Hello,

We are a young machine builder. Joinery and shopfitting firms want a three-axis gantry CNC router from us, and several have agreed to run our first machines. We need those working in their shops soon, and then 30 a year. Our fitters will set them up on site, so wear and alignment must be adjustable there.

It must cut anywhere on a 4000 x 2000 mm sheet and carry a stack of full sheets up to 600 kg. Work 200 mm high must pass under the gantry. Full and quarter sheets (1000 x 2000 mm) must stay put with nothing standing above them. Finished parts should be within 0.2 mm of size.

We want 8 kW at the cutter and at least 18,000 rpm, with rapids of 45 m/min across the sheet and 20 m/min vertically. Users own ISO 30 holders, up to 5 kg with the tool. Six tools must change unattended, each within 20 s from anywhere over the sheet. An 890 N knock along the sheet, at the spindle nose, must do no damage.

Hoses and leads aside, it has 6.5 x 3.5 m of floor, 2.6 m of headroom and a 5 t limit. Sheets are slid on from the side, at a table height between 750 and 1000 mm. The shops are dusty and people walk past the running machine, so it must satisfy EN ISO 19085-3. Each shop has 400 V three-phase at 100 A, of which 45 kW is ours including the dust extractor, air at 6 bar, and an extractor with an 80 mm hose.

We and our suppliers cover moulding, machining, castings, sheet metal, welding, extrusions, forging, turning, electronics, heat treatment, coating, rubber and woodwork.

Regards

## Design

**1. Four cases size the machine**

- The 890 N knock at the spindle nose, with the slide fully down.
- A fast stop of the gantry. It moves an estimated 770 kg.
- A gantry that runs on unbraked. Rotors included, it brings about 430 J at 917 mm/s.
- A 600 kg stack on the table.

**2. The bridge moves, the sheet stays**

A moving table would need over 8 m for a 4 m sheet, and there are 6.5 m. So the bed stands still and the gantry travels.

The long rails lie on the bed's outer sides, 135 mm below the table top. Rails beside the table on top would stand where sheets are slid on.

**3. A bed that is welded first and made straight afterwards**

A cast bed over 5 m long needs a large pattern and a long wait for 30 machines a year. I weld two I-section side beams, 620 mm deep, from S235 plate and flats. Ten 120 x 80 x 5 tubes and five bulkheads tie them together.

Welding distorts the bed. The seats for rails, racks and table are therefore milled from one datum after stress relief.

**4. Moving the gantry at 45 m/min**

A 40 mm ball screw with 4.5 m free would whirl at about 340 rpm. With a 40 mm lead that is 14 m/min, so I use module 2 helical racks.

One rack would leave an 890 N force at the far side to turn the gantry: 890 x 2.1 / 0.4 = 4.7 kN on ball blocks 400 mm apart. Each leg therefore has its own drive.

- A 5.4 N m servo, a 10:1 reducer and a pinion of 200 mm a turn give 5.4 x 10 x 0.94 / 0.03183 = 1,590 N a side.
- The limit switches leave 70 mm before the buffers. Stopping there takes 430 / 0.07 = 6.1 kN, against 9.5 kN peak from both motors.
- Two 235 J buffers at each end take 470 J. That is only 9% above an estimated 430 J, without the head guard's weight, so stronger ones have to be chosen.

A straight reducer with its motor is 273 mm long and would stick out of the 167 mm leg into the aisle. A right-angle reducer stands the motor upright inside. A jack bolt and wide holes set the mesh on site.

**5. A beam of two tubes**

For the knock at mid-span, a 280 x 280 x 6 tube alone bends 890 x 2307³ / (48 x 210,000 x 78.9 million) = 0.014 mm. A 160 x 160 x 5 tube welded in front raises the second moment from 79 to about 188 million mm⁴ and brings that to 0.006 mm. It also carries the cables between the legs.

The beam bolts to the legs with M16 screws. Its dowel holes are reamed once the gantry runs free.

**6. Carriage, slide and spindle**

The carriage runs on two size 25 rails, 200 mm apart. One rack drive gives 1,590 N for an estimated 125 kg.

The same rack drive on the slide would give half the force of a screw. A 25 x 10 ball screw gives 5.4 x 2π x 0.9 / 0.01 = 3,050 N, against about 540 N of weight. The slide would sink without power, so its motor has a brake.

The knock loads the lower slide blocks with 890 x 470 / 240 = 1.7 kN a pair, and the lower carriage blocks with 1.9 kN a pair. A size 25 block bears over 20 kN. Bending in the 25 mm aluminium plates stays near 10 MPa, against 240 MPa at yield.

The spindle is a bought 9 kW, 24,000 rpm unit with an ISO 30 taper. Its plate turns about one dowel, so a fitter can square it to the table from side to side.

**7. Holding sheets from below**

Clamps would stand above the sheet, so the table holds by vacuum. One large blower would lose its suction through uncovered areas. I use four grooved aluminium panels, each with its own 3 kW blower.

If only the grooves hold, a fifth of the sealed area counts: 28 kPa x 0.2 x 1.87 m² = 10.5 kN. At a friction of 0.3 a quarter sheet resists about 3.1 kN.

**8. Tools that travel with the gantry**

A tool rack at the bed's end would add up to 4.1 / 0.917 = 4.5 s each way. An eight-place carousel on the beam's left end needs only the carriage's move, about 3 s each way.

Its pocket lies 14 mm from the carriage's end buffer. A second switch therefore holds the carriage to 250 mm/s beyond the table's edge.

**9. Dust, cables and people**

- A brush shoe surrounds the cutter, and an air cylinder lifts it for tool changes. The 80 mm hose is a stretch type.
- Three energy chains carry the leads. The tightest bend is 165 mm for the 14 mm spindle cable, almost 12 diameters.
- The cabinet closes the bed's far end. It has sealed doors, a filter fan and sealed cable entries.
- Laser scanners slow the gantry to 250 mm/s when someone enters its lane. Safety edges and four stop buttons act through a safety relay that is separate from the controller.

**10. How the pieces are made**

- **Plate and sheet in S235:** laser-cut, folded where needed, then welded or screwed on. Windows have rounded corners, and folds have corner reliefs.
- **Tubes, bars and flats:** sawn and drilled. Bars that become seats carry 5 mm to mill off.
- **Carriage, slide and bearing blocks:** milled from 6061-T6, with bearing seats and mounting faces cut in one set-up.
- **Carousel shaft and hub:** turned. The forks are milled from acetal, which springs round the holders.
- **Bought:** rails, racks, reducers, servos, ball screw, spindle, blowers, chains, sensors and switchgear.

Bed, beam and legs need an outside furnace, and bed and beam a portal mill as well. That is the longest step to plan for the first machines.

**11. Assembly and service**

1. Weld, stress-relieve, mill and paint the bed, then level it on eight feet.
2. Fit rails, racks, buffers, blowers, hoses, table panels and deck.
3. Fit the cabinet and its switchgear.
4. Build each leg with its drive and screw it to its ball blocks.
5. Lower the beam on to the legs, then add carriage, screw, slide and spindle.
6. Bolt on the carousel, then fit hood, chains, cables and covers.

The leg covers give access to the drives. Most of the hood lifts off while the cross chain stays connected.

The fork pockets lift one end only and need forks set 1,470 mm apart. For a level lift, the fitters push two S355 tubes, 101.6 x 8 mm and 2.7 m long, through holes in the side beams, 1,300 and 3,850 mm from the blower end. With the gantry over the bed's middle, the machine's weight acts about 2,600 mm from that end, so both tubes carry nearly the same.

- Four slings hang upright from a lifting frame, 290 mm outside the beams' webs. A pin at each end of a tube keeps them on. If two slings had to carry all 4.2 t, a tube would see 20,600 x 290 / 51,100 = 117 MPa, a third of its yield strength.
- Jacks under the same tubes raise either end.
- An M16 stud through each leg plate, with a nut on both sides of the plate, locks the gantry to the bed. It is 16 + 42 + 19 + 13 = 90 mm long, and the servo's power plug stands 61 mm in front of its hole. The fitters therefore take off the leg's cover, pull that plug and pass the stud by the socket at a slight slant. At a sideways pull of half its weight, each stud takes 770 x 9.81 x 0.5 / 2 = 1,890 N. That bends it with 1,890 x 42 / 244 = 325 MPa, about half of what strength class 8.8 bears. A strap ties the carriage to the beam.

**12. Check against the brief**

- **Sheet 4000 x 2000:** met. The cutter covers 4,100 x 2,314 mm between switches.
- **600 kg stack:** met. Cross members sag about 0.10 mm and panels 0.07 mm. A member carries 824 N and sees at most 824 x 2,100 / 8 / 59,000 = 3.7 MPa, of the 235 MPa that S235 bears.
- **Work 200 mm high:** met. The mist lubricator's tank hangs lowest over the sheet and clears the table by 240 mm.
- **Full and quarter sheets held:** to be tested on porous board, which leaks.
- **Adjustable on site:** met. Feet, rack mesh and the spindle's sideways tilt can be set. Its fore-and-aft tilt needs shims. A set of slotted ones, 0.05, 0.1 and 0.2 mm thick, comes with each machine, to slip in between spindle plate and slide. The plate's outer screws lie 255 mm apart in height, so 0.05 mm at one end turns the spindle by 0.05 / 0.255 = 0.2 mm a metre.
- **Parts within 0.2 mm:** to be tested.
- **8 kW, 18,000 rpm:** met, with 9 kW and 24,000 rpm.
- **45 and 20 m/min:** to be tested. The gearing is laid out for 55 and 25. That turns the servos at up to 2,750 rpm, above the 1,500 rpm of their rated power, where torque may fall. Their torque curves must first show enough for the rapids and for the stop in 4.
- **Six tools:** met, with eight. Cutters over 60 mm across go in by hand.
- **Change in 20 s, 5 kg holders:** to be tested. The moves add up to about 10 s.
- **890 N knock:** met by the structure, on the figures in 5 and 6. The spindle's own bearings are to be confirmed with its supplier.
- **Floor and headroom:** missed when a cabinet door opens. With the doors shut the machine takes 5.94 x 3.06 m and is 2.31 m high, with the long chain's loop at its foremost. A door that opens then makes it 6.8 m, 0.3 m too far. Two 450 mm leaves in place of each 900 mm door would bring that to 6.8 - 0.45 = 6.35 m. How they seal where they meet has to be worked out, as a fixed post there would keep the 840 mm mounting panels from going in.
- **Table height, sheets from the side:** met from the right, at 880 mm, with nothing higher on the bed's sides and the gantry at the blower end. On the left the carousel then overlaps the sheet's first 0.2 m.
- **5 t:** estimated at 4.2 t, to be weighed. Section 11 says how it is lifted and jacked.
- **Supply:** met for current, with 82 A of load. The 45 kW leave nothing to spare, so the rated inputs of spindle, drives, blowers and extractor have to be added up. If they come to more, blowers or extractor must be smaller. Air is used at 6 bar.
- **80 mm extractor hose:** open. Ours is 80 mm outside, on a 70 mm spigot with a 64 mm bore. If the shops' 80 mm is the bore, which we must ask the buyer, the spigot and the hose's holders have to grow.
- **Dusty shops:** open. The ball blocks have wipers, but the racks need covers or brushes, still to be designed.
- **First machines soon, then 30 a year:** not shown. Furnace and portal mill times are still to be obtained.
- **EN ISO 19085-3:** missed, as only the brush stops fragments thrown from the cutter. Before release, the head must get a guard that catches them, passes an impact test and rises clear of the carousel and of 200 mm work. Its shape, lift and weight have to be worked out. Its weight calls for stronger end buffers too, as the carriage already brings an estimated 110 J to a buffer made for 115 J. The rest of the standard is to be assessed.

The model still has the 900 mm doors, the 235 J gantry buffers and the 115 J carriage buffers, and lacks the head guard and the racks' covers or brushes.

Two more trade-offs remain. The spindle hangs 270 mm behind the legs' rear ball blocks. The long chain is full, with 154 of its 156 mm taken.

design.py (build123d, millimetres) builds the pieces and their assembly, and ends with product, the parts list, where each made piece names the folder of its shop programs. Part 1 of 6:

FILE: design.py
"""Three-axis gantry CNC router, 4000 x 2000, with a four-zone vacuum table and a travelling tool carousel.

x runs across the bed (the machine's Y axis), y along it from the blower end (its X axis), z up.
"""
import math
from collections import namedtuple
from functools import cache

from build123d import *


# ---------------------------------------------------------------- stock and standards
T2, T3, T5, T6, T8, T10, T13, T16, T19 = 2.28, 3.04, 4.76, 6.35, 7.94, 9.53, 12.7, 15.88, 19.05  # sheet and plate gauges
BEND_R = {T2: 2.5, T3: 3.5, T5: 5.5, T6: 8}
SEAT_STOCK, SHOULDER = 5, 3  # what is milled off a seat after welding, and the edge that is left for its rail
LEAD_IN, CUTTER_R = 0.5, 4.763
PITCH = {3: 0.5, 4: 0.7, 5: 0.8, 6: 1, 8: 1.25, 10: 1.5, 12: 1.75, 16: 2, 20: 2.5}
CLEAR = {3: 3.4, 4: 4.5, 5: 5.5, 6: 6.6, 8: 9, 10: 11, 16: 17.5}
CLINCH = {5: (6.4, 8.7, 2), 6: (8.7, 11, 4)}  # self-clinching nuts: shank, body, height
PLAIN_WASHER, LOCK_WASHER, SPRING_WASHER, INDEX_WASHER = (8.4, 16, 1.6), (8.4, 15, 0.8), (8.4, 18, 2), (5.3, 15, 2)
TRAM_WASHER, BEAM_WASHER = (10.5, 20, 2), (17, 39, 4)
DOWEL, DOWEL_PRESS, DOWEL_SLIP, DOWEL_SUNK, DOWEL_HOLE = (8, 20), 7.98, 8.03, 10, 13  # ISO 2338
COUNTERBORE, SUNK_HEAD = {6: (11, 7), 8: (15, 9)}, 2.24
G2_D, G2_PITCH, G18_D, G18_PITCH = 59.6, 2.309, 9.728, 0.907  # pipe threads G2 and G1/8, ISO 228
Guide = namedtuple("Guide", "rail_w rail_h height block_w block_l square screw thread pitch sink_d sink")
GUIDE_30 = Guide(28, 26, 45, 60, 98, 40, 8, 10, 80, 14, 12)  # profile rail guides, ISO 12090 sizes 30 and 25
GUIDE_25 = Guide(23, 22, 40, 48, 84, 35, 6, 8, 60, 11, 9)
PX, NX, PY, NY, PZ, NZ = (1, 0, 0), (-1, 0, 0), (0, 1, 0), (0, -1, 0), (0, 0, 1), (0, 0, -1)
SIDES = (1, -1)  # right, left
RISE, HANG = (Align.CENTER, Align.CENTER, Align.MIN), (Align.CENTER, Align.CENTER, Align.MAX)


def row(count, pitch, middle=0):
    return [middle + pitch * (k - (count - 1) / 2) for k in range(count)]


def grid(us, vs):
    return [(u, v) for u in us for v in vs]


def ring(d, count=4, first=45):
    return [(d / 2 * math.cos(a), d / 2 * math.sin(a)) for a in (math.radians(first + 360 * k / count) for k in range(count))]


def rail_holes(guide, length, middle=0):
    return row((length - 40) // guide.pitch + 1, guide.pitch, middle)


def block_holes(guide, centres):
    return [p for u, v in centres for p in grid(row(2, guide.square, u), row(2, guide.square, v))]


X_RANGE, Y_RANGE, Z_RANGE, SHOE_STROKE = (-175, 4065), (-2314, 55), (-300, 20), 125  # from buffer to buffer
# From full speed X stops in 54, Y in 32 and Z in 12. The carousel lies 14 from the left buffer, so a second switch
# holds Y to 250 mm/s beyond the table's edge; from that it stops in 5.
X_LIMITS, Y_LIMITS, Z_LIMITS = (-105, 3995), (-2304, 10), (-284, 4)  # where the switches trip; tool gauge and carousel lie inside them
# An axis that runs on unbraked brings, rotors and all, 430 J onto two buffers in X, 110 J onto one in Y and 60 J onto two in Z
Buffer = namedtuple("Buffer", "d length stroke stud joules")
X_BUFFER, Y_BUFFER, Z_BUFFER = Buffer(50, 44, 22, 12, 235), Buffer(40, 35, 16, 8, 115), Buffer(28, 26, 12, 6, 40)
STUD_L, STUD_HOLE = 10, 15

# ---------------------------------------------------------------- rack drives
MODULE, HELIX, PINION_TEETH, PINION_TRAVEL, REDUCTION = 2, 19.528, 30, 200, 10
PINION_R, PINION_W, PINION_HUB = PINION_TRAVEL / math.tau, 26, 19
RACK, RACK_BACK, RACK_HOLE, RACK_HOLE_PITCH, LONG_RACK, SHORT_RACK = 24, 22, 14, 125, 2000, 500
RACK_RUN = 2 * LONG_RACK + SHORT_RACK
OUTPUT_D, OUTPUT_SHOULDER, PINION_END, RACK_DEPTH = 25, 23, 68, 69  # measured from the reducer's flange
KEY_W, KEY_H, KEY_L, KEY_SUNK, KEY_AT = 8, 7, 32, 4, 45  # DIN 6885
REDUCER, REDUCER_SPIGOT, REDUCER_HOLES, REDUCER_BEND, REDUCER_NECK, REDUCER_L = 100, 80, ring(130), 90, 115, 125
REDUCER_FLANGE, REDUCER_FLANGE_T, JACK_L = 115, 20, 80
SERVO, SERVO_SPIGOT, SERVO_HOLES, SERVO_SHAFT, SERVO_SHAFT_L, SERVO_FLANGE = 130, 110, ring(145), 19, 40, 12
SERVO_L, BRAKE_SERVO_L, INPUT_HUB = 148, 180, (SERVO_SHAFT, 15)
Z_COUPLING, INDEX_COUPLING = (45, 60, (15, 22), (SERVO_SHAFT, 18)), (34, 52, (14, 20), (14, 20))  # outside, length, and each hub's bore and depth
DRIVE_PLATE, DRIVE_CLAMPS, MESH_SET, DRIVE_WINDOW = (186, 128, 16), grid((-78, 78), (-35, 35)), 3, 122
WASHER, MESH_WASHER = (18, 7), (8.4, 21, 4)
SWITCH_L, SWITCH_HOLE, SWITCH_GAP, CAM = 80, 12.5, 2, (100, 10)  # a switch stays on its cam to the end of the buffer's stroke
GUARD_W, GUARD_TOP, GUARD_ZS, GUARD_END, GUARD_HOLES = 92, 25, (20, 75), 82, row(2, 40)

# ---------------------------------------------------------------- bed
BED_L, BED_TOP, FLANGE_T, FOOT_TOP, WEB_H, WEB_X = 5100, 800, 20, 80, 580, 980
WEB_TOP, WEB_OUT, BED_MID = FOOT_TOP + WEB_H, WEB_X + T13 / 2, BED_L / 2
FOOT_FLANGE_W, TOP_FLANGE_W = 240, 200
FOOT_X, FOOT_YS, FOOT_H = 1000, row(4, 1650), FOOT_TOP + 12  # each foot sets 8 down and 12 up
RAIL_X, X_RAIL_Z, X_RAIL_L = WEB_X + TOP_FLANGE_W / 2, 745, 5000
RAIL_BAR_H, RAIL_BAR_T, RAIL_BAR_L, RAIL_BARS, SHOULDER_W = 120, 30, 1680, 3, 12
RAIL_BAR_Z = BED_TOP - RAIL_BAR_H / 2
RACK_SEAT_W, RACK_SEAT_L, RACK_LEDGE, X_RACK_Y = 36, RACK_RUN // 2, 6, 240
CROSS_W, CROSS_L, CROSS_YS, DECK_MEMBER_YS = 80, 2 * (RAIL_X - RAIL_BAR_T), row(8, 560, 3040), (140, 900)
BULKHEAD_YS, BULKHEAD_WINDOW, BULKHEAD_SILL = (1000, 2000, 3040, 4060, BED_L), (760, 420), (500, 110)
HOSE_LANES, HOSE_ZONES, HOSE_Z, HOSE_SAG, HOSE_D, HOSE_HOLE = row(4, 140), (2, 0, 1, 3), 600, 215, 56, 80
BAY_W, BAY_L, POCKET, POCKET_X = 2 * WEB_X - FOOT_FLANGE_W, 700, (250, 60), 735
LUG_AT, LUG_H, LUG_PAD = (-1015, 180), 63, (50, 160, 12)
TROUGH_W, TROUGH_H, TROUGH_L, TROUGH_X = 180, 30, 2085, 745
CLEAT_AT, CLEAT, CLEAT_HOLES = (380, 40), (60, 30, 44), row(2, 44)
TRAY_IN, TRAY_OUT, TRAY_LIP, TRAY_NOSE = 1015, 1200, 32, 160
WEB_WINDOW, WEB_WINDOW_AT, AIR_HOLE, AIR_HOLE_D = (220, 44), (2390, 122), (300, 420), 20
HOIST_AT, HOIST_D = (1300, 320), 110  # for the tubes by which the machine is lifted and jacked; counts from each web's front end
STOP_BLOCK, STOP_X, X_BUFFER_AT = (60, 60, 75), 1085, (1092, 608)
X_SWITCH = (450, 697)
X_CAM_YS = [X_SWITCH[0] + limit - end * CAM[0] / 2 for end, limit in zip(SIDES, X_LIMITS)]
DECK_W, DECK_L, FASCIA, DECK_SKIRT, DECK_SCREW_XS = 2200, 1000, 123, 24, row(4, 600)
DECK_TOP = BED_TOP + T3
BUTTON_X, BUTTON_Z = 770, 738
AIR_UNIT_AT, AIR_UNIT_HOLES = (500, 270), row(2, 130)
GAUGE_AT, GAUGE_HOLES = (-990, 970), row(2, 60)

# ---------------------------------------------------------------- vacuum table and blowers
TABLE_Y, PANEL_W, PANEL_L, PANEL_T, PANEL_CORNER, ZONES = 1020, 2040, 1010, 20, 1, 4
STRINGER, HEADER, HEADER_Z, FRAME_WALL, TABLE_SEAT = (60, 40), 50, 830, 5, (1900, 30, 20)
STRINGER_Z, TABLE_SEAT_Z = BED_TOP + STRINGER[1] / 2, BED_TOP + STRINGER[1] + TABLE_SEAT[2]
TABLE_L, TABLE_TOP = ZONES * PANEL_L, TABLE_SEAT_Z + PANEL_T
TABLE_MID = TABLE_Y + TABLE_L / 2
PANEL_YS = row(ZONES, PANEL_L, TABLE_MID)
GRID, GROOVE, MAIN_GROOVE, GROOVE_DEPTH = 45, 4.763, 9.525, 3
GROOVE_XS, GROOVE_YS, MAIN_GROOVE_XS = row(45, GRID), row(22, GRID), row(10, 4 * GRID)
MAIN_DEPTH, CHANNEL, CHANNEL_DEPTH = 8, (2 * MAIN_GROOVE_XS[-1] + MAIN_GROOVE, GRID + GROOVE), 12
STRINGER_XS, PANEL_SCREW_YS, PANEL_SCREW_SUNK = (-967.5, -337.5, 337.5, 967.5), row(4, 6 * GRID), 10
TABLE_EDGE = STRINGER_XS[-1] + STRINGER[0] / 2
PORT_D, PORT_BORE, PORT_FLANGE, PORT_HOLES, SPIGOT_D, CUFF_L = 56, 42, 10, grid(row(2, 44), row(2, 66)), 50, 35
PORT_PILOT = [(PORT_D / 2 - 0.6, -7.5), (PORT_D / 2 - 0.08, -7), (PORT_D / 2 - 0.08, 0), (48, 0)]
PORT_OUTSIDE = [(48, PORT_FLANGE), (SPIGOT_D / 2, PORT_FLANGE), (SPIGOT_D / 2, 52), (SPIGOT_D / 2 - 1.5, 55)]  # spigot for 50 mm hose
PORT_RING, RING_GROOVE, RING_AT, CORD_PROUD = (52, 2.5), 3.15, -3.5, 1.5  # the O-ring is squeezed by a fifth, the foam cord by a third
EDGE_BAR, EDGE_BAR_Z, EDGE_SCREW_XS, EDGE_SCREW_Z = (75, 15), TABLE_TOP - 37.5, row(11, 180), 840
TRIM, TRIM_SCREW_YS = (55, 20), row(7, 620)
TRIM_Z = TABLE_SEAT_Z - 1 - TRIM[0] / 2
BLOWER_PITCH = 380
BLOWER_XS, BLOWER_Y, MOUNT_H, BLOWER_HOLES = row(ZONES, BLOWER_PITCH), 185, 25, grid((-130, 130), (-65, 65))
BLOWER_Z, BLOWER_AXIS, BLOWER_R, BLOWER_PORT = FOOT_TOP + MOUNT_H, 240, 183, (70, -145, 55)
FILTER_Y, FILTER_Z, FILTER_D, FILTER_H, FILTER_INLET, HOSE_ELBOW = -135, 222, 186, 262, 195, (104, 45)
INLET_L, INLET_RISE = BLOWER_Y + BLOWER_PORT[1] - FILTER_Y, FILTER_Z - BLOWER_Z - BLOWER_PORT[2]

# ---------------------------------------------------------------- end cabinet
CABINET_W, CABINET_D, CABINET_H, CABINET_LIP = 2180, 450, 700, 35
CABINET_WINDOW, CABINET_WINDOW_Z, ENTRY, ENTRY_HOLES = (200, 50), 130, (240, 80, 16), grid(row(2, 222), row(2, 28))
CABINET_FACE, CABINET_MID, REAR_BUTTON_AT = BED_L + CABINET_D + T3, FOOT_TOP + CABINET_H / 2, (1035, 690)
DOOR, DOOR_D, DOOR_GAP, DOOR_X, DOOR_OPENING, DOOR_SWING = (900, 650), 14, 1.5, 490, (850, 600), 120
DOOR_FACE, DOOR_SEAL, LATCH_AT, DOOR_EARTH_AT = CABINET_FACE + DOOR_GAP + DOOR_D, (10, 15), (-400, 0), (380, 0)  # the seal is squeezed by an eighth
HINGE_R, HINGE_OFF, HINGE_PIN, HINGE_L, HINGE_HEEL, HINGE_ZS = 7, 8, 7, 80, (22, 16), row(2, 460, CABINET_MID)
FAN_AT, FAN, FAN_HOLES, FAN_DEPTH = (210, -160), 222, grid(row(2, 244), row(2, 244)), 100
SPACER_OUTSIDE, PANEL_SIZE, PANEL_Z, PANEL_HOLES = [(10, 0), (10, 10)], (840, 420), 430, grid(row(2, 810, DOOR_X), (250, 550))
CABINET_HOLES = [(side * x, z) for side in SIDES for x, z in PANEL_HOLES]
PANEL_FACE, DEVICE_Z = BED_L + T2 + 10 + T3, 380
Device = namedtuple("Device", "width height depth xs z", defaults=[DEVICE_Z])
DEVICES = {
    "Spindle inverter": Device(180, 300, 190, [790]), "Servo drive": Device(70, 180, 170, row(4, 80, 525)), "Index drive": Device(40, 120, 90, [335]),
    "Controller": Device(220, 160, 70, [195]), "Braking resistor": Device(340, 60, 40, [290], 620), "Power supply": Device(60, 125, 120, [-115]),
    "Safety relay": Device(90, 130, 115, [-200]), "Contactor": Device(55, 115, 130, [-283]), "Spindle breaker": Device(54, 90, 75, [-345]),
    "Branch breaker": Device(54, 90, 75, row(2, 60, -435)), "Control breaker": Device(54, 90, 75, [-525]),
    "Blower starter": Device(45, 150, 100, row(4, 52, -660)), "Fuse block": Device(120, 160, 75, [-835])}
MAIN_SWITCH_AT, MAIN_SWITCH_W, MAINS_AT, GLAND_D, DESK_AT = (225, 520), 90, (225, 110), 50, (340, 408)
PANEL_EARTH_AT, SHELL_EARTH_AT, EARTH_LUG_T = (840, 250), (-935, 330), 2
EARTH_STACK = EARTH_LUG_T + PLAIN_WASHER[2] + LOCK_WASHER[2]

# ---------------------------------------------------------------- gantry legs; their plates count from the leg's inner, front, lower corner
LEG_X, LEG_Y, LEG_Z, LEG_W, LEG_L, LEG_LEAN = RAIL_X + GUIDE_30.height, 340, 485, 167, 560, 10
BEAM_Z = 1150
FACED = 16  # what is left of a 19 mm plate where it is milled after welding
LEG_H = BEAM_Z - 2 * FACED - LEG_Z
LEAN_TAN, LEAN_COS = math.tan(math.radians(LEG_LEAN)), math.cos(math.radians(LEG_LEAN))
GUSSET_W, GUSSET_H = 100, 182
X_BLOCK_YS, X_PINION_Y, X_PINION_Z = (395, 795), 600, WEB_TOP - RACK_LEDGE - RACK_BACK - PINION_R
BLOCK_SEAT_ZS, DRIVE_SEAT = (X_RAIL_Z - GUIDE_30.block_w / 2 - 3, X_RAIL_Z + GUIDE_30.block_w / 2), (196, 142)
STRIKER, STRIKER_YS, STRIKER_Z = (50, 60, 50), (385, 825), 601
STOP_YS = [y + travel - end * ((STRIKER[1] + STOP_BLOCK[1]) / 2 + X_BUFFER.length) for end, y, travel in zip(SIDES, STRIKER_YS, X_RANGE)]
LEG_TOP, LEG_TOP_AT = (277, 450), (LEG_X + LEG_W - 138.5, LEG_Y + 225)
BEAM_BOLTS, BEAM_DOWELS, LEG_WINDOW, LEG_WINDOW_AT = grid((25, 105), (-70, 180)), [(65, -30), (65, 140)], (124, 70), (60, -155)
JOINT_TOOLING, LEG_TOOLING = grid((-90, 65), (-95, 95)), grid((470, 740), [530])  # holes that hold a plate down for milling
LOCK_AT, LOCK_D = (500, 780), 16  # for the studs that lock the gantry to the middle rail bars while the machine is lifted
COVER_SCREW_ZS = row(4, 185, 315)
LEG_BOARD_AT, LEG_EARTH_AT, LEG_HOLE_Z, LEG_HOLE_D, FLOOR_HOLE, FLOOR_HOLE_D = (620, 990), (480, 1020), 190, 24, (105, 135), 14
BARRIER, BARRIER_AT, BARRIER_HOLES = 80, (105, 60), row(2, 95)
EDGE_X, REAR_EDGE_X, LONG_EDGE, SHORT_EDGE, EDGE_TOP, EDGE_LEAD = 105, 50, 600, 300, 622, 472
TOE_L, TOE_KNEE, TOE_H, TOE_SHELF = 105, 135, 310, (287, 245)
TOE_WINDOW, TOE_WINDOW_AT = (126, 46), (82, 40)

# ---------------------------------------------------------------- beam
BEAM_L, MAIN_TUBE, FRONT_TUBE, BEAM_R, BEAM_BACK = 2570, 280, 160, 20, 770
BEAM_FRONT, BEAM_TOP, BEAM_MID_Z = BEAM_BACK - MAIN_TUBE - FRONT_TUBE, BEAM_Z + MAIN_TUBE, BEAM_Z + MAIN_TUBE / 2
MAIN_TUBE_Y, FRONT_TUBE_Y, FRONT_TUBE_TOP = BEAM_BACK - MAIN_TUBE / 2, BEAM_FRONT + FRONT_TUBE / 2, BEAM_Z + FRONT_TUBE
BEAM_END, MAIN_WALL, DIAPHRAGM_XS = BEAM_L / 2 + T10, 6, (-1130, -1020, 1020, 1130)  # diaphragms
LEG_DUCT_XS, CHAIN_DUCT_XS, DUCT_D = (1180, 1245), row(3, 70, -50), 50
Y_SEAT_W, Y_SEAT_T, Y_SEAT_L, Y_SEATS, Y_RAIL_L, Y_RAIL_ZS = 50, 25, 900, 3, 2720, row(2, 200, BEAM_MID_Z)
Y_RAIL_Y = BEAM_BACK + Y_SEAT_T
RIDGE_W, RIDGE_T, RIDGE_FOOT, RIDGE_Y, Y_RACK_END = 35, 12, 14, 695, 1225
RIDGE_H, RIDGE_JOINT = RIDGE_FOOT + RACK, -900
Y_PINION_Y, Y_DRIVE_Z = RIDGE_Y + RIDGE_T + RACK_BACK + PINION_R, BEAM_TOP + RIDGE_FOOT + RACK_DEPTH
Y_RACK_HOLES = row((LONG_RACK + SHORT_RACK) // RACK_HOLE_PITCH, RACK_HOLE_PITCH, Y_RACK_END - (LONG_RACK + SHORT_RACK) / 2)
END_COVER_X, END_COVER_L, END_COVER_Z, END_COVER_H, END_LID = 1378, 135, 1120, 345, 58
MISTER_X, MISTER_PLATE, MISTER_PLATE_Z, MISTER_Z = 920, (270, 360), 1340, 1300
MISTER_PLATE_HOLES, MISTER_HOLES, MISTER_HOLE, MISTER_HOLE_Z = grid(row(2, 230), (-155, -65)), row(2, 210), 40, 1390
HOLDER_OFF, BEAM_HOLDER_XS, BEAM_HOLDER_Z = 46, (810, 1240), 1395  # the dust hose's holders

# ---------------------------------------------------------------- carriage and slide; x counts from the carriage's middle
CAR_X, CAR_W, CAR_T, CAR_Z, CAR_H = 1085, 250, 25, 1140, 720
CAR_Y = Y_RAIL_Y + GUIDE_25.height
CAR_BACK, CAR_TOP, CAR_MID = CAR_Y + CAR_T, CAR_Z + CAR_H, CAR_Z + CAR_H / 2
Y_BLOCKS = grid((-70, 70), Y_RAIL_ZS)
SHELF_W, SHELF_L, SHELF_T, SHELF_SCREW_XS = 244, 275, 20, (-110, -80, 80, 110)
SHELF_TOP, Y_SWITCH = Y_DRIVE_Z + SHELF_T, (108, RIDGE_Y + RIDGE_T / 2)
LONG_CAM = (2 * Y_SWITCH[0] + 4, CAM[1])
Y_STRIKER, Y_STRIKER_X, Y_STRIKER_HOLES, BUFFER_BLOCK = (70, 60, 55), 45, grid(row(2, 44), row(2, 34)), (60, 50, 30)
SHELF_EARTH_AT, SLIDE_EARTH_AT, SHELF_HOLDER_Y = (-102, 670), (-48, 333), 585
RISER_W, RISER_H, Z_RAIL_X, Z_RAIL_L, Z_RAIL_MID, RISER_SCREW_ZS = 40, 50, 85, 710, 1495, row(4, 180, 1525)
RISER_DOWEL_ZS, DOWEL_SLOT, LOW_SWITCH_H, LOW_LEAD_AT = (1315, 1735), (8.04, 2), 22, (114, 1550)  # the slot's width, and the dowel's travel in it
Z_RAIL_Y, Z_BLOCKS = CAR_BACK + RISER_H, grid((-Z_RAIL_X, Z_RAIL_X), (1500, 1740))
SCREW_H, SCREW_D, SCREW_LEAD, JOURNAL_D = 42, 25, 10, 20
SCREW_Y, SUPPORT_W = CAR_BACK + SCREW_H, 118
NUT_Z, NUT_H, NUT_D, NUT_FLANGE, NUT_HOLES, NUT_SCREWS = 1614, 60, 40, 12, ring(51), grid((-36, 36), (15, 45))
NUT_SHIM, SUPPORT_H, STEADY_SEAT, NUT_RECESS = 3, 50, 22, (66, 6)
STEADY_FLOAT = 2  # room under the screw's lower bearing, whose outer ring slides in its seat
TOP_BLOCK_Z, LOW_BLOCK_Z = NUT_Z + NUT_H + Z_RANGE[1] + Z_BUFFER.length, NUT_Z + Z_RANGE[0] - Z_BUFFER.length - SUPPORT_H
THRUST_TOP, SUPPORT_ZS = TOP_BLOCK_Z + SUPPORT_H, (LOW_BLOCK_Z + SUPPORT_H / 2, TOP_BLOCK_Z + SUPPORT_H / 2)
SUPPORT_SCREW_XS, SUPPORT_ROWS, Z_BUFFERS, THRUST_HOLES, SCREW_END = row(2, 92), row(2, 26), grid(row(2, 90), [-20]), ring(62), 80
THRUST_BEARING, STEADY_BEARING, HUB_BEARING = (20, 33, 47, 14), (20, 27, 42, 12), (25, 32, 47, 12)  # 7204, 6004, 6005: bore, split, outside, width
THRUST_CAP_OUTSIDE = [(38, 0), (38, 7.5), (23.45, 7.5), (23.45, 9.5), (22.95, 10)]  # its flange stands 0.5 clear, so that the spigot clamps the rings
THRUST_Z, THRUST_BORE, STEADY_BORE, SERVO_SEAT, COUPLING_HOLE = THRUST_TOP - 2 - 2 * THRUST_BEARING[3], 38, 34, 7, 60
MOTOR_PLATE, MOTOR_PLATE_HOLES, Z_SWITCH_X, TAB_HOLES = (230, 153, 20), grid((-Z_RAIL_X, Z_RAIL_X), (-54.5, -17)), 96, row(2, 18)
MOTOR_DOWELS = grid(row(2, 140), [CAR_Y + CAR_T / 2 - SCREW_Y])
CAR_DOWELS = [*grid(SUPPORT_SCREW_XS, SUPPORT_ZS), *grid((-Z_RAIL_X, Z_RAIL_X), RISER_DOWEL_ZS)]
SUPPORT_SCREWS = grid(SUPPORT_SCREW_XS, [z + v for z in SUPPORT_ZS for v in SUPPORT_ROWS])
Z_SERVO_Z, TAB_Y, TAB_Z = CAR_TOP + MOTOR_PLATE[2], CAR_Y + MOTOR_PLATE[1], CAR_TOP + MOTOR_PLATE[2] / 2
SLIDE_Y, SLIDE_W, SLIDE_H, SLIDE_T, SLIDE_Z = Z_RAIL_Y + GUIDE_25.height, 240, 400, 25, 1400
SLIDE_BACK, SLIDE_TOP, NUT_BACK = SLIDE_Y + SLIDE_T, SLIDE_Z + SLIDE_H, SLIDE_Y - NUT_SHIM - SCREW_Y
LOW_SWITCH_Z, TOP_SWITCH_Z = NUT_Z + Z_LIMITS[0], SLIDE_TOP + Z_LIMITS[1]
TRAM_H, TRAM_T, TRAM_PIVOT, TRAM_SCREWS = 320, 20, (0, 160), [*grid((-95, 95), (205, 295)), (-95, 40)]
SPINDLE_SCREWS = grid((-45, 45), (30, 130, 230))
SPINDLE, NOSE_D, NOSE_L, SPINDLE_L = 140, 100, 130, 470
SPINDLE_Y, NOSE_Z = SLIDE_BACK + TRAM_T + SPINDLE / 2, SLIDE_Z - NOSE_L
TAPER_D, TAPER_L, TOOL_L, TOOL_FLANGE, TOOL_FLANGE_ZS = 31.75, 48, 115, 50, (-19.1, -3.2)  # ISO 30 (ISO 7388-1), 7:24
GRIP_D, GRIP_Z, GRIP_APEX, GRIP_SLOPE = 44.3, -11.1, 19.15, math.tan(math.radians(30))  # its 60 degree groove: root, middle, and the radius at which the flanks would meet
LIFT, LIFT_X, LIFT_Z, LIFT_SCREW_ZS, LIFT_RODS = (36, 84, SHOE_STROKE + 42), 98, 1414, (30, 150), row(2, 54)
LIFT_Y, LIFT_HOLES, LIFT_PORTS = SLIDE_BACK + TRAM_T + LIFT[1] / 2, row(2, 28), row(2, 22)
SHOE_Z, SHOE_T, SHOE_R, DUST_AT, DUST_R, DUST_HOSE, NOZZLE_AT, NOZZLE_L = 1386, 12, 76, 118, 50, 80, (-42, 80), 70
SHOE_BORE, STUB_SEAT, STUB_D, STUB_BORE, STUB_H, BRISTLES = NOSE_D + 3, 74, 70, 64, 56, 110  # lowered, the bristles end 4 below the cutter; lifted, 6 above the nose
STUB_OUTSIDE = [(40, -3), (40, 0), (STUB_SEAT / 2 + 0.045, 0), (STUB_SEAT / 2 + 0.045, SHOE_T), (STUB_D / 2, SHOE_T + 4), (STUB_D / 2, STUB_H - 1), (STUB_D / 2 - 1, STUB_H)]
POST_W, POST_FOOT, POST_HOLES, POST_WINDOW, POST_WINDOW_Z, HOOD_BOARD_Z = 150, 48, row(2, 120), (76, 70), 1745, 1640
POST_SCREW, VALVE_Y, VALVE_HOLES, VALVE_XS, VALVE_TOP = 32, 582, row(2, 110), row(3, 28), SHELF_TOP + 50

# ---------------------------------------------------------------- hood
HOOD_Y, HOOD_Z, HOOD_L, HOOD_H, HOOD_BROW, HOOD_SLOPE, HOOD_TAIL = 305, 1552, 615, 548, 353, 275, (85, 72)
HOOD_SCREW_ZS, HOOD_NOTCH, HOOD_WINDOW, REGULATOR_AT, REGULATOR_PORT = (1570, 1700, 1830), (100, 275), (104, 40), (25, 1654), 28
HOOD_HOLDERS, HANDLE_AT, HANDLE_HOLES = grid([890], (1650, 1965)), (780, 1705), row(2, 64)
HOOD_LUG = (16, 16, 10)
HOOD_LUGS = [*grid([T2 + HOOD_LUG[0] / 2], (30, 320)), *grid((320, 590), [HOOD_H - T2 - HOOD_LUG[0] / 2])]

# ---------------------------------------------------------------- carousel
DRUM_X, DRUM_R, DRUM_Z, LID_Z, DRUM_GAP, DRUM_NOTCH = -1430, 250, 845, 1100, (-24, 50), 125
POCKETS, POCKET_R = 8, 215  # the drum passes cutters up to 60 across; larger ones are put in the spindle by hand
FORK_W, FORK_ENDS, FORK_SEAT, FORK_SNAP, FORK_CREST, FORK_FLARE = 70, (-72, 20), 44.5, 1.3, 10, 20
NECK_D, BOX, BOX_X, BOX_Y, BOX_L, BOX_Z = 200, (150, 140), -1455, 650, 520, 1222
ARM, ARM_AT, ARM_FLANGE, ARM_HOLES = 100, (700, 1295), (116, 230), grid(row(2, 66), row(2, 190))
ARM_L, ARM_DOWELS, BREATHER_AT = -BOX_X - BOX[0] / 2 - BEAM_END - T10, grid([0], row(2, 190)), (-50, 25)
BOX_WALL, NECK_WALL, NECK_VENT_ANGLE, NECK_VENT_Z = 5, 4, -65, 25
BOX_SCREW_XS, DRUM_EDGE, DRUM_EDGE_ARC, DRUM_EDGE_Z = row(2, BOX[0] - 2 * BOX_WALL - HOOD_LUG[0]), 24, (55, 145), 870
WHEEL_R, WHEEL_T, WHEEL_Z, WHEEL_HOLES, FORK_T, FORK_HOLES, FLAG_R = 180, 10, 995, ring(90), 10, [(-58, v) for v in row(2, 28)], 75
GAUGE_Z = WHEEL_Z + WHEEL_T + FORK_T / 2 - GRIP_Z
FORK_THROAT, FORK_RISE = GRIP_D / 2 - FORK_SNAP, FORK_T / 2 - (GRIP_D / 2 - GRIP_APEX) * GRIP_SLOPE
WHEEL_BORE, WHEEL_WINDOW, WHEEL_WINDOWS = 60, 50, ring(220, POCKETS, 22.5)
FLAG_D, FLAG_L, INNER_SPACER, OUTER_SPACER = 16, 105, (25.2, 31), (40, 46.8)
SHAFT_HOLES, HUB_Z, CAP_HOLES, BEARING_GAP = ring(60), 905, ring(60), 60
HUB_BEARING_ZS = (988, 916)
SHAFT_OUTSIDE = [(40, 0), (40, 12), (20, 12), (20, 90), (15.5, 90), (15.5, 100), (12.5, 100), (12.5, 183), (11.3, 183), (11.3, 185.5), (12.5, 185.5), (12.5, 194), (11.5, 195)]
HUB_OUTSIDE = [(35.5, 0), (36, 0.5), (36, 78), (55, 78), (55, 90), (29.98, 90), (29.98, 99.5), (29.48, 100)]
HUB_INSIDE = [(24, 0), (23.5, 0.5), (23.5, 95), (20, 95), (20, 100)]
CAP_OUTSIDE = [(6.5, -35), (7, -34.5), (7, -10), (36, -10), (36, 0), (23.45, 0), (23.45, 10.5), (22.95, 11)]
CAP_INSIDE = [(20, -3), (20, 11)]
STAY_X, STAY_Z, STAY_W, STAY_END, STAY_DEPTH, INDEX_HOLES, INDEX_SET = -1280, 820, 90, -1530, 115, ring(70), 1.5

# ---------------------------------------------------------------- junction board
BOARD, BOARD_R, BOARD_HOLES, BOARD_LIFT = (110, 70, 1.6), 3, grid(row(2, 100), row(2, 60)), 10
TRUNK_X, OUTPUT_XS, INPUT_XS, TERMINAL_Y = -22, row(3, 13, 24), row(4, 22), BOARD[1] / 2

# ---------------------------------------------------------------- energy chains
# Each leaves its fixed pin along its plane's x, bends toward the plane's y, and reaches its moving pin after turning by "turn".
Chain = namedtuple("Chain", "axis on moves way pitch links width height cheek radius plane end turn")
CHAIN_END_L, CHAIN_SCREW, CHAIN_FLOOR, CHAIN_LIFT, LINK_SWING = 65, 48, 7.5, 0.5, 30
X_CHAIN = Chain("X", "bed", "gantry", PY, 91, 31, 180, 60, 6, 200, Plane((1105, 2075, FOOT_TOP + T5 + 30.5), NY, NX), (1105, 80, LEG_Z + T6 + 30.5), 180)
Y_CHAIN = Chain("Y", "gantry", "carriage", PX, 67, 27, 120, 50, 5, 165, Plane((-255, FRONT_TUBE_Y, FRONT_TUBE_TOP + 25.5), NX, PY), (885, FRONT_TUBE_Y, 1815), 180)
Z_CHAIN = Chain("Z", "carriage", "slide", PZ, 58, 19, 80, 30, 3, 245, Plane((CAR_X, 674, 1870), PZ, NX), (CAR_X, 1122, 1880), 215)
CHAINS = (X_CHAIN, Y_CHAIN, Z_CHAIN)
POST_Y = Z_CHAIN.plane.origin.Y - Z_CHAIN.height / 2 - CHAIN_LIFT
ARM_SCREW_XS = row(2, 50)
LEDGE_AT = (CAR_X - CAR_W / 2 - T2, FRONT_TUBE_Y, Y_CHAIN.end[2] - Y_CHAIN.height / 2 - CHAIN_LIFT)


# ================================================================ features
def at(x, y, z, way=PZ, x_dir=None):
    """A place whose z axis looks along way."""
    return Plane((x, y, z), x_dir or {PZ: PX, NZ: PX, PX: PY, NX: NY, NY: PX, PY: NX}.get(way, PY), way).location


def block(x0, x1, y0, y1, z0, z1, mode=Mode.ADD):
    with Locations(((x0 + x1) / 2, (y0 + y1) / 2, (z0 + z1) / 2)):
        Box(abs(x1 - x0), abs(y1 - y0), abs(z1 - z0), mode=mode)


def rods(starts, way, d, length, mode=Mode.ADD):
    with Locations(*[at(*p, way) for p in starts]):
        Cylinder(d / 2, length, align=RISE, mode=mode)


def drill(spots, d, depth=None, way=PZ):
    """Holes into the face that looks along way."""
    with Locations(*[at(*(*p, 0)[:3], way) for p in spots]):
        Hole(d / 2, depth)


def counterbore(spots, screw, way=PZ, depth=None):
    with Locations(*[at(*p, way) for p in spots]):
        CounterBoreHole(CLEAR[screw] / 2, COUNTERBORE[screw][0] / 2, depth or COUNTERBORE[screw][1])


def countersink(spots, screw, depth, way=PZ):
    """For ISO 10642 heads."""
    drill(spots, CLEAR[screw], depth, way)
    with Locations(*[at(*p, way) for p in spots]):
        Cone(screw / 2, SUNK_HEAD * screw / 2, (SUNK_HEAD - 1) * screw / 2, align=HANG, mode=Mode.SUBTRACT)


def seat(d, z, depth):
    """A bore on the z axis, down from z, with its lead-in."""
    with Locations((0, 0, z)):
        Cylinder(d / 2, depth, align=HANG, mode=Mode.SUBTRACT)
        Cone(d / 2, d / 2 + LEAD_IN, LEAD_IN, align=HANG, mode=Mode.SUBTRACT)


def lifted(points, z):
    return [(u, v, z) for u, v in points]


def outline(*points, r=0):
    with BuildSketch(mode=Mode.PRIVATE) as sketch:
        Polygon(*points, align=None)
        if r:
            fillet(sketch.vertices(), r)
    return sketch.sketch


def prism(sketch, z0, z1, plane=Plane.XY, mode=Mode.ADD):
    extrude(plane.offset(z0) * sketch, z1 - z0, dir=plane.z_dir, mode=mode)


def oblong(w, h, r, centres=((0, 0),)):
    with BuildSketch(mode=Mode.PRIVATE) as sketch:
        with Locations(*centres):
            RectangleRounded(w, h, r)
    return sketch.sketch


def hexagon(flats):
    return outline(*ring(flats / math.cos(math.pi / 6), 6, 0))


def octagon(size, corner):
    a, b = size / 2, size / 2 - corner
    return outline((a, -b), (a, b), (b, a), (-b, a), (-a, b), (-a, -b), (-b, -a), (b, -a))


def window(size, centres, r=10, plane=Plane.XY, reach=30):
    prism(oblong(*size, r, centres), -reach, reach, plane, Mode.SUBTRACT)


def slots(centres, d, play):
    with BuildSketch(mode=Mode.PRIVATE) as sketch:
        with Locations(*centres):
            SlotCenterToCenter(2 * play, d, rotation=90)
    prism(sketch.sketch, -30, 30, mode=Mode.SUBTRACT)


def turn(profile, place=Location(), mode=Mode.ADD):
    """A profile of (radius, height) revolved about the place's z axis."""
    revolve(place * (Plane.XZ * outline(*profile)), Axis.Z.located(place), mode=mode)


def folded(points, t):
    """The section of a folded sheet: points lie on one face, and the metal is to the left of them."""
    corners = [Vector(*p) for p in points]
    ways = [(b - a).normalized() for a, b in zip(corners, corners[1:])]
    lefts = [Vector(-w.Y, w.X) for w in ways]
    others = [p + (a + b) * (t / (1 + a.dot(b))) for p, a, b in zip(corners, [lefts[0], *lefts], [*lefts, lefts[-1]])]
    with BuildSketch(mode=Mode.PRIVATE) as sketch:
        Polygon(*corners, *others[::-1], align=None)
        for k in range(1, len(corners) - 1):
            outer, inner = (corners[k], others[k]) if ways[k - 1].cross(ways[k]).Z > 0 else (others[k], corners[k])
            for corner, r in ((inner, BEND_R[t]), (outer, BEND_R[t] + t)):
                fillet(sketch.vertices().sort_by_distance(corner)[0], r)
    return sketch.sketch


def hollow_section(w, h, wall, length, plane, r=None):
    """Cold-formed tube, centred on the plane."""
    r = r or 2 * wall
    prism(oblong(w, h, r) - oblong(w - 2 * wall, h - 2 * wall, r - wall), -length / 2, length / 2, plane)


def hull(r0, r1, distance):
    """Two circles on the y axis and the tangents between them."""
    s = (r0 - r1) / distance
    c = math.sqrt(1 - s * s)
    with BuildSketch(mode=Mode.PRIVATE) as sketch:
        with BuildLine():
            low = ThreePointArc((-r0 * c, r0 * s), (0, -r0), (r0 * c, r0 * s))
            high = ThreePointArc((r1 * c, distance + r1 * s), (0, distance + r1), (-r1 * c, distance + r1 * s))
            Line(low @ 1, high @ 0)
            Line(high @ 1, low @ 0)
        make_face()
    return sketch.sketch


def leg_back(z, inside=0):
    """How far behind its front the leaning back of a leg stands at a height."""
    return LEG_L - z * LEAN_TAN - inside / LEAN_COS


def on_leg(points):
    return [(y - LEG_Y, z - LEG_Z) for y, z in points]


def chain_end(chain, moving):
    if not moving:
        return chain.plane.location
    return chain.plane.location * Pos(chain.plane.to_local_coords(Vector(chain.end))) * Rot(0, 0, chain.turn)


def chain_screws(chain, moving):
    sign = 1 if moving else -1
    floor = chain.height / 2 + CHAIN_LIFT - CHAIN_FLOOR
    return [chain_end(chain, moving) * at(sign * CHAIN_SCREW, sign * floor, v, (0, -sign, 0)) for v in row(2, chain.width / 2)]


def chain_holes(chain, moving, origin):
    """Tapped holes for a chain's end bracket, in a piece that stands unturned at origin."""
    with Locations(*[Pos(-Vector(origin)) * place * Pos(0, 0, -CHAIN_FLOOR) for place in chain_screws(chain, moving)]):
        Hole(2.5, 8)


# ================================================================ bed weldment
# The seats of rails, racks and table are milled after welding, which takes a portal mill that holds the whole bed or beam.
def make_web(front_side=0):
    with BuildPart() as web:
        Box(BED_MID, WEB_H, T13, align=(Align.MIN, Align.MIN, Align.CENTER))
        drill([(HOIST_AT[0], HOIST_AT[1] - FOOT_TOP)], HOIST_D)
        if front_side > 0:
            window(WEB_WINDOW, [(WEB_WINDOW_AT[0], WEB_WINDOW_AT[1] - FOOT_TOP)], 15)  # for the chain's cables
        if front_side < 0:
            drill([(AIR_UNIT_AT[0] + u, AIR_UNIT_AT[1] - FOOT_TOP + 30) for u in AIR_UNIT_HOLES], 6)
            drill([(AIR_HOLE[0], AIR_HOLE[1] - FOOT_TOP)], AIR_HOLE_D)
    return web.part


def make_right_web():
    return make_web(1)


def make_left_web():
    return make_web(-1)


def make_foot_flange():
    with BuildPart() as flange:
        Box(FOOT_FLANGE_W, BED_L, FLANGE_T, align=HANG)
        drill(grid([FOOT_X - WEB_X], FOOT_YS), 20)
    return flange.part


def make_top_flange():
    with BuildPart() as flange:
        Box(TOP_FLANGE_W, BED_L, FLANGE_T, align=RISE)
    return flange.part


def make_rail_bar():
    edge = X_RAIL_Z - RAIL_BAR_Z - GUIDE_30.rail_w / 2
    with BuildPart() as bar:
        Box(RAIL_BAR_L, RAIL_BAR_H, RAIL_BAR_T, align=HANG)
        block(-RAIL_BAR_L / 2, RAIL_BAR_L / 2, edge - SHOULDER_W, edge, 0, SHOULDER)
        drill(grid(rail_holes(GUIDE_30, RAIL_BAR_L), [X_RAIL_Z - RAIL_BAR_Z]), GUIDE_30.screw, 21)
        drill([(0, LOCK_AT[1] - RAIL_BAR_Z)], LOCK_D, 21)
    return bar.part


def make_rack_seat():
    """The rack's side and back lie in a rebate that is cut true to the rail."""
    half = RACK_SEAT_L / 2
    with BuildPart() as bar:
        block(-half, half, -RACK / 2, RACK / 2 + RACK_LEDGE, -RACK_SEAT_W, RACK)
        Box(RACK_SEAT_L, RACK, RACK, align=RISE, mode=Mode.SUBTRACT)
        drill(grid(row(RACK_SEAT_L // RACK_HOLE_PITCH, RACK_HOLE_PITCH), [RACK / 2 - RACK_BACK + RACK_HOLE]), 6, 18)
    return bar.part


def make_cross_member():
    with BuildPart() as member:
        hollow_section(CROSS_W, RAIL_BAR_H, 5, CROSS_L, Plane.YZ)
    return member.part


def make_deck_member():
    with BuildPart() as member:
        add(make_cross_member())
        drill([(x, 0, RAIL_BAR_H / 2) for x in DECK_SCREW_XS], 5, 8)
    return member.part


def make_bulkhead(opening=BULKHEAD_WINDOW[1], thickness=T6, hoses=True):
    with BuildPart() as plate:
        Box(2 * WEB_X - T13, WEB_H, thickness, align=(Align.CENTER, Align.MIN, Align.MIN))
        chamfer(plate.edges().filter_by(Axis.Z), 15)  # clears the beams' fillet welds
        window((BULKHEAD_WINDOW[0], opening), [(side * BULKHEAD_SILL[0], BULKHEAD_SILL[1] + opening / 2 - FOOT_TOP) for side in SIDES], 15)
        if hoses:
            drill(grid(HOSE_LANES, [HOSE_Z - FOOT_TOP]), HOSE_HOLE)
    return plate.part


def make_bay_wall():
    return make_bulkhead(36)


def make_end_bulkhead():
    with BuildPart() as plate:
        add(make_bulkhead(thickness=T8, hoses=False))
        drill([*CABINET_HOLES, SHELL_EARTH_AT], 8)
    return plate.part


def make_bay_floor():
    with BuildPart() as plate:
        Box(BAY_W, BAY_L, T8, align=(Align.CENTER, Align.MIN, Align.MAX))
        drill([(x + u, BLOWER_Y + v) for x in BLOWER_XS for u, v in BLOWER_HOLES], 8)
        drill([(CLEAT_AT[0] + u, CLEAT_AT[1]) for u in CLEAT_HOLES], 6)
    return plate.part


def make_fork_pocket():
    with BuildPart() as pocket:
        hollow_section(*POCKET, 5, BAY_L, Plane.XZ)
    return pocket.part


def make_lashing_lug():
    with BuildPart() as lug:
        with BuildSketch():
            Rectangle(100, LUG_H, align=(Align.CENTER, Align.MAX))
            Circle(50)
            with Locations((0, -8)):
                SlotCenterToCenter(16, 60, rotation=90, mode=Mode.SUBTRACT)
        extrude(amount=T16)
    return lug.part


def make_lug_pad():
    with BuildPart() as pad:
        Box(*LUG_PAD, align=RISE)
    return pad.part


def make_cable_trough():
    half = TROUGH_W / 2
    with BuildPart() as trough:
        prism(folded([(-half, TROUGH_H), (-half, 0), (half, 0), (half, TROUGH_H)], T2), -TROUGH_L, 0, Plane.XZ)
    return trough.part


def make_chain_tray():
    with BuildPart() as tray:
        prism(folded([(TRAY_OUT - TRAY_IN, T5 - TRAY_LIP), (TRAY_OUT - TRAY_IN, T5), (0, T5)], T5), -BED_MID, 0, Plane.XZ)
    return tray.part


def make_front_tray():
    width = TRAY_OUT - TRAY_IN
    with BuildPart() as tray:
        add(make_chain_tray())
        prism(outline((0, 0), (width, 0), (width, TRAY_NOSE), (width - 12, TRAY_NOSE), (width - 102, TRAY_NOSE - 90), (0, TRAY_NOSE - 90)), -TRAY_LIP, T5, mode=Mode.SUBTRACT)
        chain_holes(X_CHAIN, False, (TRAY_IN, 0, FOOT_TOP))
    return tray.part


def make_stringer():
    with BuildPart() as tube:
        hollow_section(*STRINGER, FRAME_WALL, TABLE_L - 2 * HEADER, Plane.XZ)
    return tube.part


def make_edge_stringer():
    with BuildPart() as tube:
        add(make_stringer())
        drill([(STRINGER[0] / 2, y, 0) for y in TRIM_SCREW_YS], 6, 9, PX)
    return tube.part


def make_header():
    with BuildPart() as tube:
        hollow_section(HEADER, HEADER, FRAME_WALL, 2 * TABLE_EDGE, Plane.YZ)
        drill([(x, -HEADER / 2, EDGE_SCREW_Z - HEADER_Z) for x in EDGE_SCREW_XS], 6, 9, NY)
    return tube.part


def make_table_seat():
    """Lies on a stringer under two panels; its top is cut parallel to the rails."""
    with BuildPart() as bar:
        Box(*TABLE_SEAT, align=HANG)
        drill([(y + v, 0) for y in row(2, PANEL_L) for v in PANEL_SCREW_YS], 6, 15)
    return bar.part


def make_switch_cam():
    with BuildPart() as cam:
        prism(oblong(*CAM, 2), 0, T5)
    return cam.part


def make_long_switch_cam():
    """At the beam's left end; the slow-down switch stays on it until the limit switch trips"""
    with BuildPart() as cam:
        prism(oblong(*LONG_CAM, 2), 0, T5)
    return cam.part


def make_stop_block():
    with BuildPart() as stop:
        Box(*STOP_BLOCK, align=HANG)
        for end in SIDES:
            drill([(X_BUFFER_AT[0] - STOP_X, end * STOP_BLOCK[1] / 2, X_BUFFER_AT[1] - WEB_TOP)], X_BUFFER.stud, STUD_HOLE, (0, end, 0))
    return stop.part


# ================================================================ deck and table
def make_end_deck():
    half, relief = DECK_W / 2, BEND_R[T3] + T3 + 1
    with BuildPart() as deck:
        prism(folded([(half, -DECK_SKIRT), (half, 0), (-half, 0), (-half, -DECK_SKIRT)], T3), -DECK_L, -relief, Plane.XZ)
        prism(folded([(20, 0), (-T3, 0), (-T3, -FASCIA)], T3), relief - half, half - relief, Plane.YZ)
        block(-half, half, -T3, 0, -FASCIA, -relief - T3)
        drill(grid(DECK_SCREW_XS, DECK_MEMBER_YS), 6.5)
        drill([(GAUGE_AT[0] + u, GAUGE_AT[1]) for u in GAUGE_HOLES], CLINCH[5][0])
        drill([GAUGE_AT], 14)
        drill([(side * BUTTON_X, 0, BUTTON_Z - DECK_TOP) for side in SIDES], 22.3, 5, NY)  # IEC 60947-5-1
    return deck.part


def make_table_panel():
    """One vacuum zone. The grid drains into ten deep main grooves (1520 mm2 in all), and these into a channel
    that meets the port from both sides (1190 mm2). The outermost groove takes the sealing cord."""
    half = {x: (MAIN_GROOVE if x in MAIN_GROOVE_XS else GROOVE) / 2 for x in GROOVE_XS}
    columns = [(a + half[a], b - half[b]) for a, b in zip(GROOVE_XS, GROOVE_XS[1:])]
    islands = [Wire.make_rect(b - a, GRID - GROOVE, Plane(((a + b) / 2, y + GRID / 2, 0))) for a, b in columns for y in GROOVE_YS[:-1]]
    border = oblong(2 * GROOVE_XS[-1] + GROOVE, 2 * GROOVE_YS[-1] + GROOVE, GROOVE / 2).wire()
    with BuildPart() as panel:
        Box(PANEL_W, PANEL_L - 0.4, PANEL_T, align=HANG)
        fillet(panel.edges().filter_by(Axis.Z), PANEL_CORNER)
        counterbore(lifted(grid(STRINGER_XS, PANEL_SCREW_YS), 0), 6, depth=PANEL_SCREW_SUNK)  # the heads are bedded in sealant, and lie deep enough for the top to be skimmed
        drill(lifted(PORT_HOLES, -PANEL_T), 6, 13.5, NZ)
        Hole(PORT_D / 2)
        with Locations((0, 0, -PANEL_T)):
            Cone(PORT_D / 2 + LEAD_IN, PORT_D / 2, LEAD_IN, align=RISE, mode=Mode.SUBTRACT)
        prism(oblong(*CHANNEL, CUTTER_R), -CHANNEL_DEPTH, 0, mode=Mode.SUBTRACT)
        with BuildSketch(), Locations(*grid(MAIN_GROOVE_XS, [0])):
            SlotCenterToCenter(2 * GROOVE_YS[-1] - GRID, MAIN_GROOVE, rotation=90)
        extrude(amount=-MAIN_DEPTH, mode=Mode.SUBTRACT)
        extrude(Face(border, islands), GROOVE_DEPTH, dir=NZ, clean=False, mode=Mode.SUBTRACT)
    return panel.part


def make_zone_port():
    with BuildPart() as port:
        turn([(PORT_BORE / 2, PORT_PILOT[0][1]), *PORT_PILOT, *PORT_OUTSIDE, (PORT_BORE / 2, PORT_OUTSIDE[-1][1])])
        low, high = row(2, RING_GROOVE, RING_AT)
        turn([(PORT_RING[0] / 2, low), (PORT_D, low), (PORT_D, high), (PORT_RING[0] / 2, high)], mode=Mode.SUBTRACT)
        drill(PORT_HOLES, CLEAR[6])
    return port.part


def make_edge_bar():
    with BuildPart() as bar:
        Box(PANEL_W, *EDGE_BAR, align=RISE)
        drill(grid(EDGE_SCREW_XS, [EDGE_SCREW_Z - EDGE_BAR_Z]), CLEAR[6])
    return bar.part


def make_side_trim():
    with BuildPart() as trim:
        Box(TABLE_L, *TRIM, align=RISE)
        countersink([(y, STRINGER_Z - TRIM_Z, TRIM[1]) for y in TRIM_SCREW_YS], 6, TRIM[1])
    return trim.part


# ================================================================ end cabinet
def make_cabinet_shell():
    d, h, lip = CABINET_D, CABINET_H, CABINET_LIP
    with BuildPart() as shell:
        prism(folded([(d, h - lip), (d, h), (0, h), (0, 0), (d, 0), (d, lip)], T2), -CABINET_W / 2, CABINET_W / 2, Plane.YZ)
        window(CABINET_WINDOW, [(side * TROUGH_X, CABINET_WINDOW_Z - FOOT_TOP) for side in SIDES], 5, Plane.XZ)
        drill([(x, 0, z) for x, z in (*CABINET_HOLES, SHELL_EARTH_AT)], CLEAR[8], 5, NY)
        drill([(side * TROUGH_X + u, 0, CABINET_WINDOW_Z - FOOT_TOP + v) for side in SIDES for u, v in ENTRY_HOLES], CLINCH[5][0], 5, NY)
    return shell.part


def make_cabinet_side():
    with BuildPart() as side:
        prism(oblong(CABINET_D, CABINET_H, 5, [(CABINET_D / 2, CABINET_H / 2)]), 0, T2)
    return side.part


def make_switch_side():
    with BuildPart() as side:
        add(make_cabinet_side())
        drill([MAIN_SWITCH_AT, DESK_AT], 22.3)
        drill([MAINS_AT], GLAND_D + 0.3)
    return side.part

def make_cabinet_front():
    with BuildPart() as front:
        prism(oblong(CABINET_W + 2 * T2, CABINET_H, 3), -T3, 0)
        window(DOOR_OPENING, [(side * DOOR_X, 0) for side in SIDES])
        drill([(side * REAR_BUTTON_AT[0], REAR_BUTTON_AT[1] - CABINET_MID) for side in SIDES], 22.3)
    return front.part


def make_cabinet_door():
    """A shallow pan. The right one hangs upside down, so that the air enters low on the left and leaves high, behind the inverter."""
    relief = BEND_R[T2] + T2 + 1
    with BuildPart() as door:
        for plane, (w, h) in ((Plane.XZ, DOOR), (Plane.YZ, DOOR[::-1])):
            prism(folded([(w / 2, -DOOR_D), (w / 2, 0), (-w / 2, 0), (-w / 2, -DOOR_D)], T2), relief - h / 2, h / 2 - relief, plane)
        window((FAN + 1, FAN + 1), [FAN_AT], 3)
        drill([(FAN_AT[0] + u, FAN_AT[1] + v) for u, v in FAN_HOLES], CLINCH[5][0])
        drill([LATCH_AT], 22.3)
    return door.part


def make_mounting_panel(side=-1):
    """Goes in through its door's opening."""
    with BuildPart() as panel:
        prism(oblong(*PANEL_SIZE, 5, [(side * DOOR_X, PANEL_Z)]), 0, T3)
        drill([(side * x, z) for x, z in (*PANEL_HOLES, PANEL_EARTH_AT)], CLEAR[8])
        drill([(x, unit.z - FOOT_TOP + v) for unit in DEVICES.values() for x in unit.xs if side * x > 0 for v in (-10, unit.height + 10)], CLINCH[5][0])
    return panel.part


def make_drive_panel():
    return make_mounting_panel(1)


def make_panel_spacer():
    with BuildPart() as spacer:
        Cylinder(*SPACER_OUTSIDE[1], align=RISE)
        Hole(CLEAR[8] / 2)
    return spacer.part


# ================================================================ gantry legs
def make_leg_plate():
    """The ball blocks lie in a milled band, whose upper edge carries the gantry on them."""
    (u, v), = on_leg([(X_PINION_Y, X_PINION_Z)])
    with BuildPart() as plate:
        prism(outline((T13, 0), (leg_back(0, T13), 0), (leg_back(LEG_H, T13), LEG_H), (T13, LEG_H)), FACED - T19, FACED)
        block(0, LEG_L, *[z - LEG_Z for z in BLOCK_SEAT_ZS], -T19, 0, Mode.SUBTRACT)
        prism(oblong(*DRIVE_SEAT, CUTTER_R, [(u, v)]), -T19, 0, mode=Mode.SUBTRACT)
        window((DRIVE_WINDOW, DRIVE_WINDOW), [(u, v)])
        drill([(u + a, v + b) for a, b in DRIVE_CLAMPS], 11)  # wide, to set the mesh
        drill(on_leg(block_holes(GUIDE_30, grid(X_BLOCK_YS, [X_RAIL_Z]))), CLEAR[8])
        drill(on_leg([X_SWITCH]), SWITCH_HOLE)
        drill(on_leg([LEG_EARTH_AT]), 8)
        drill(on_leg(LEG_TOOLING), CLEAR[6])
        drill(on_leg([LOCK_AT]), CLEAR[LOCK_D])
        drill(on_leg([(LEG_BOARD_AT[0] + a, LEG_BOARD_AT[1] + b) for a, b in BOARD_HOLES]), 3)
    return plate.part


def make_left_leg_plate():
    with BuildPart() as plate:
        mirror(make_leg_plate(), Plane.XY)
    return plate.part


def leg_wall(lean):
    """Front or back wall with its gusset, tapped in its outer edge for the cover."""
    stretch, drop = 1 / math.cos(math.radians(lean)), T13 / 2 * math.sin(math.radians(lean))
    height = LEG_H * stretch
    prism(outline((0, 0), (LEG_W, 0), (LEG_W, height), (-GUSSET_W, height), (0, height - GUSSET_H * stretch)), -T13 / 2, T13 / 2)
    drill([(LEG_W, (z + drop) * stretch, 0) for z in COVER_SCREW_ZS], 5, 13, PX)


def edge_holes(length):
    return row(length // 200 + 1, 180)


def edge_seat(x, length):
    """Holes for a safety edge and its lead."""
    drill([(x, EDGE_TOP - length / 2 + v) for v in edge_holes(length)], 5)
    drill([(x, EDGE_LEAD)], 13)


def make_left_front_wall():
    with BuildPart() as wall:
        leg_wall(0)
        edge_seat(EDGE_X, LONG_EDGE)
    return wall.part


def make_right_front_wall():
    with BuildPart() as wall:
        leg_wall(0)
        edge_seat(EDGE_X, SHORT_EDGE)
        window(TOE_WINDOW, [TOE_WINDOW_AT])
    return wall.part


def make_back_wall():
    with BuildPart() as wall:
        leg_wall(LEG_LEAN)
        edge_seat(REAR_EDGE_X, LONG_EDGE)
        drill([(EDGE_X, LEG_HOLE_Z)], LEG_HOLE_D)
    return wall.part


def make_gusset_plate():
    slope = math.hypot(GUSSET_W, GUSSET_H)
    low, high = 16, slope - 6
    ends = [leg_back(LEG_H - GUSSET_H + (s * GUSSET_H + T5 * GUSSET_W) / slope, T13) for s in (low, high)]
    with BuildPart() as plate:
        prism(outline((T13, low), (ends[0], low), (ends[1], high), (T13, high)), -T5 / 2, T5 / 2)
    return plate.part


def make_leg_floor():
    with BuildPart() as plate:
        block(FACED, LEG_W, T13, leg_back(T6, T13), -T6 / 2, T6 / 2)
        drill([(BARRIER_AT[0] + u, BARRIER_AT[1]) for u in BARRIER_HOLES], 5)
        drill([FLOOR_HOLE], FLOOR_HOLE_D)
        drill([(REDUCER_BEND, X_PINION_Y - LEG_Y)], 8)  # for the screw that lifts the pinion into mesh
    return plate.part


def joint_plate(bolt_d, dowel_d):
    Box(*LEG_TOP, FACED)
    window(LEG_WINDOW, [LEG_WINDOW_AT], 20)
    drill(BEAM_BOLTS, bolt_d)
    drill(BEAM_DOWELS, dowel_d)
    drill(JOINT_TOOLING, CLEAR[6])


def make_leg_top():
    with BuildPart() as plate:
        joint_plate(CLEAR[16], 9.98)
    return plate.part


def make_beam_pad():
    with BuildPart() as plate:
        joint_plate(16, 10.03)
    return plate.part


def make_striker():
    with BuildPart() as striker:
        Box(*STRIKER)
    return striker.part
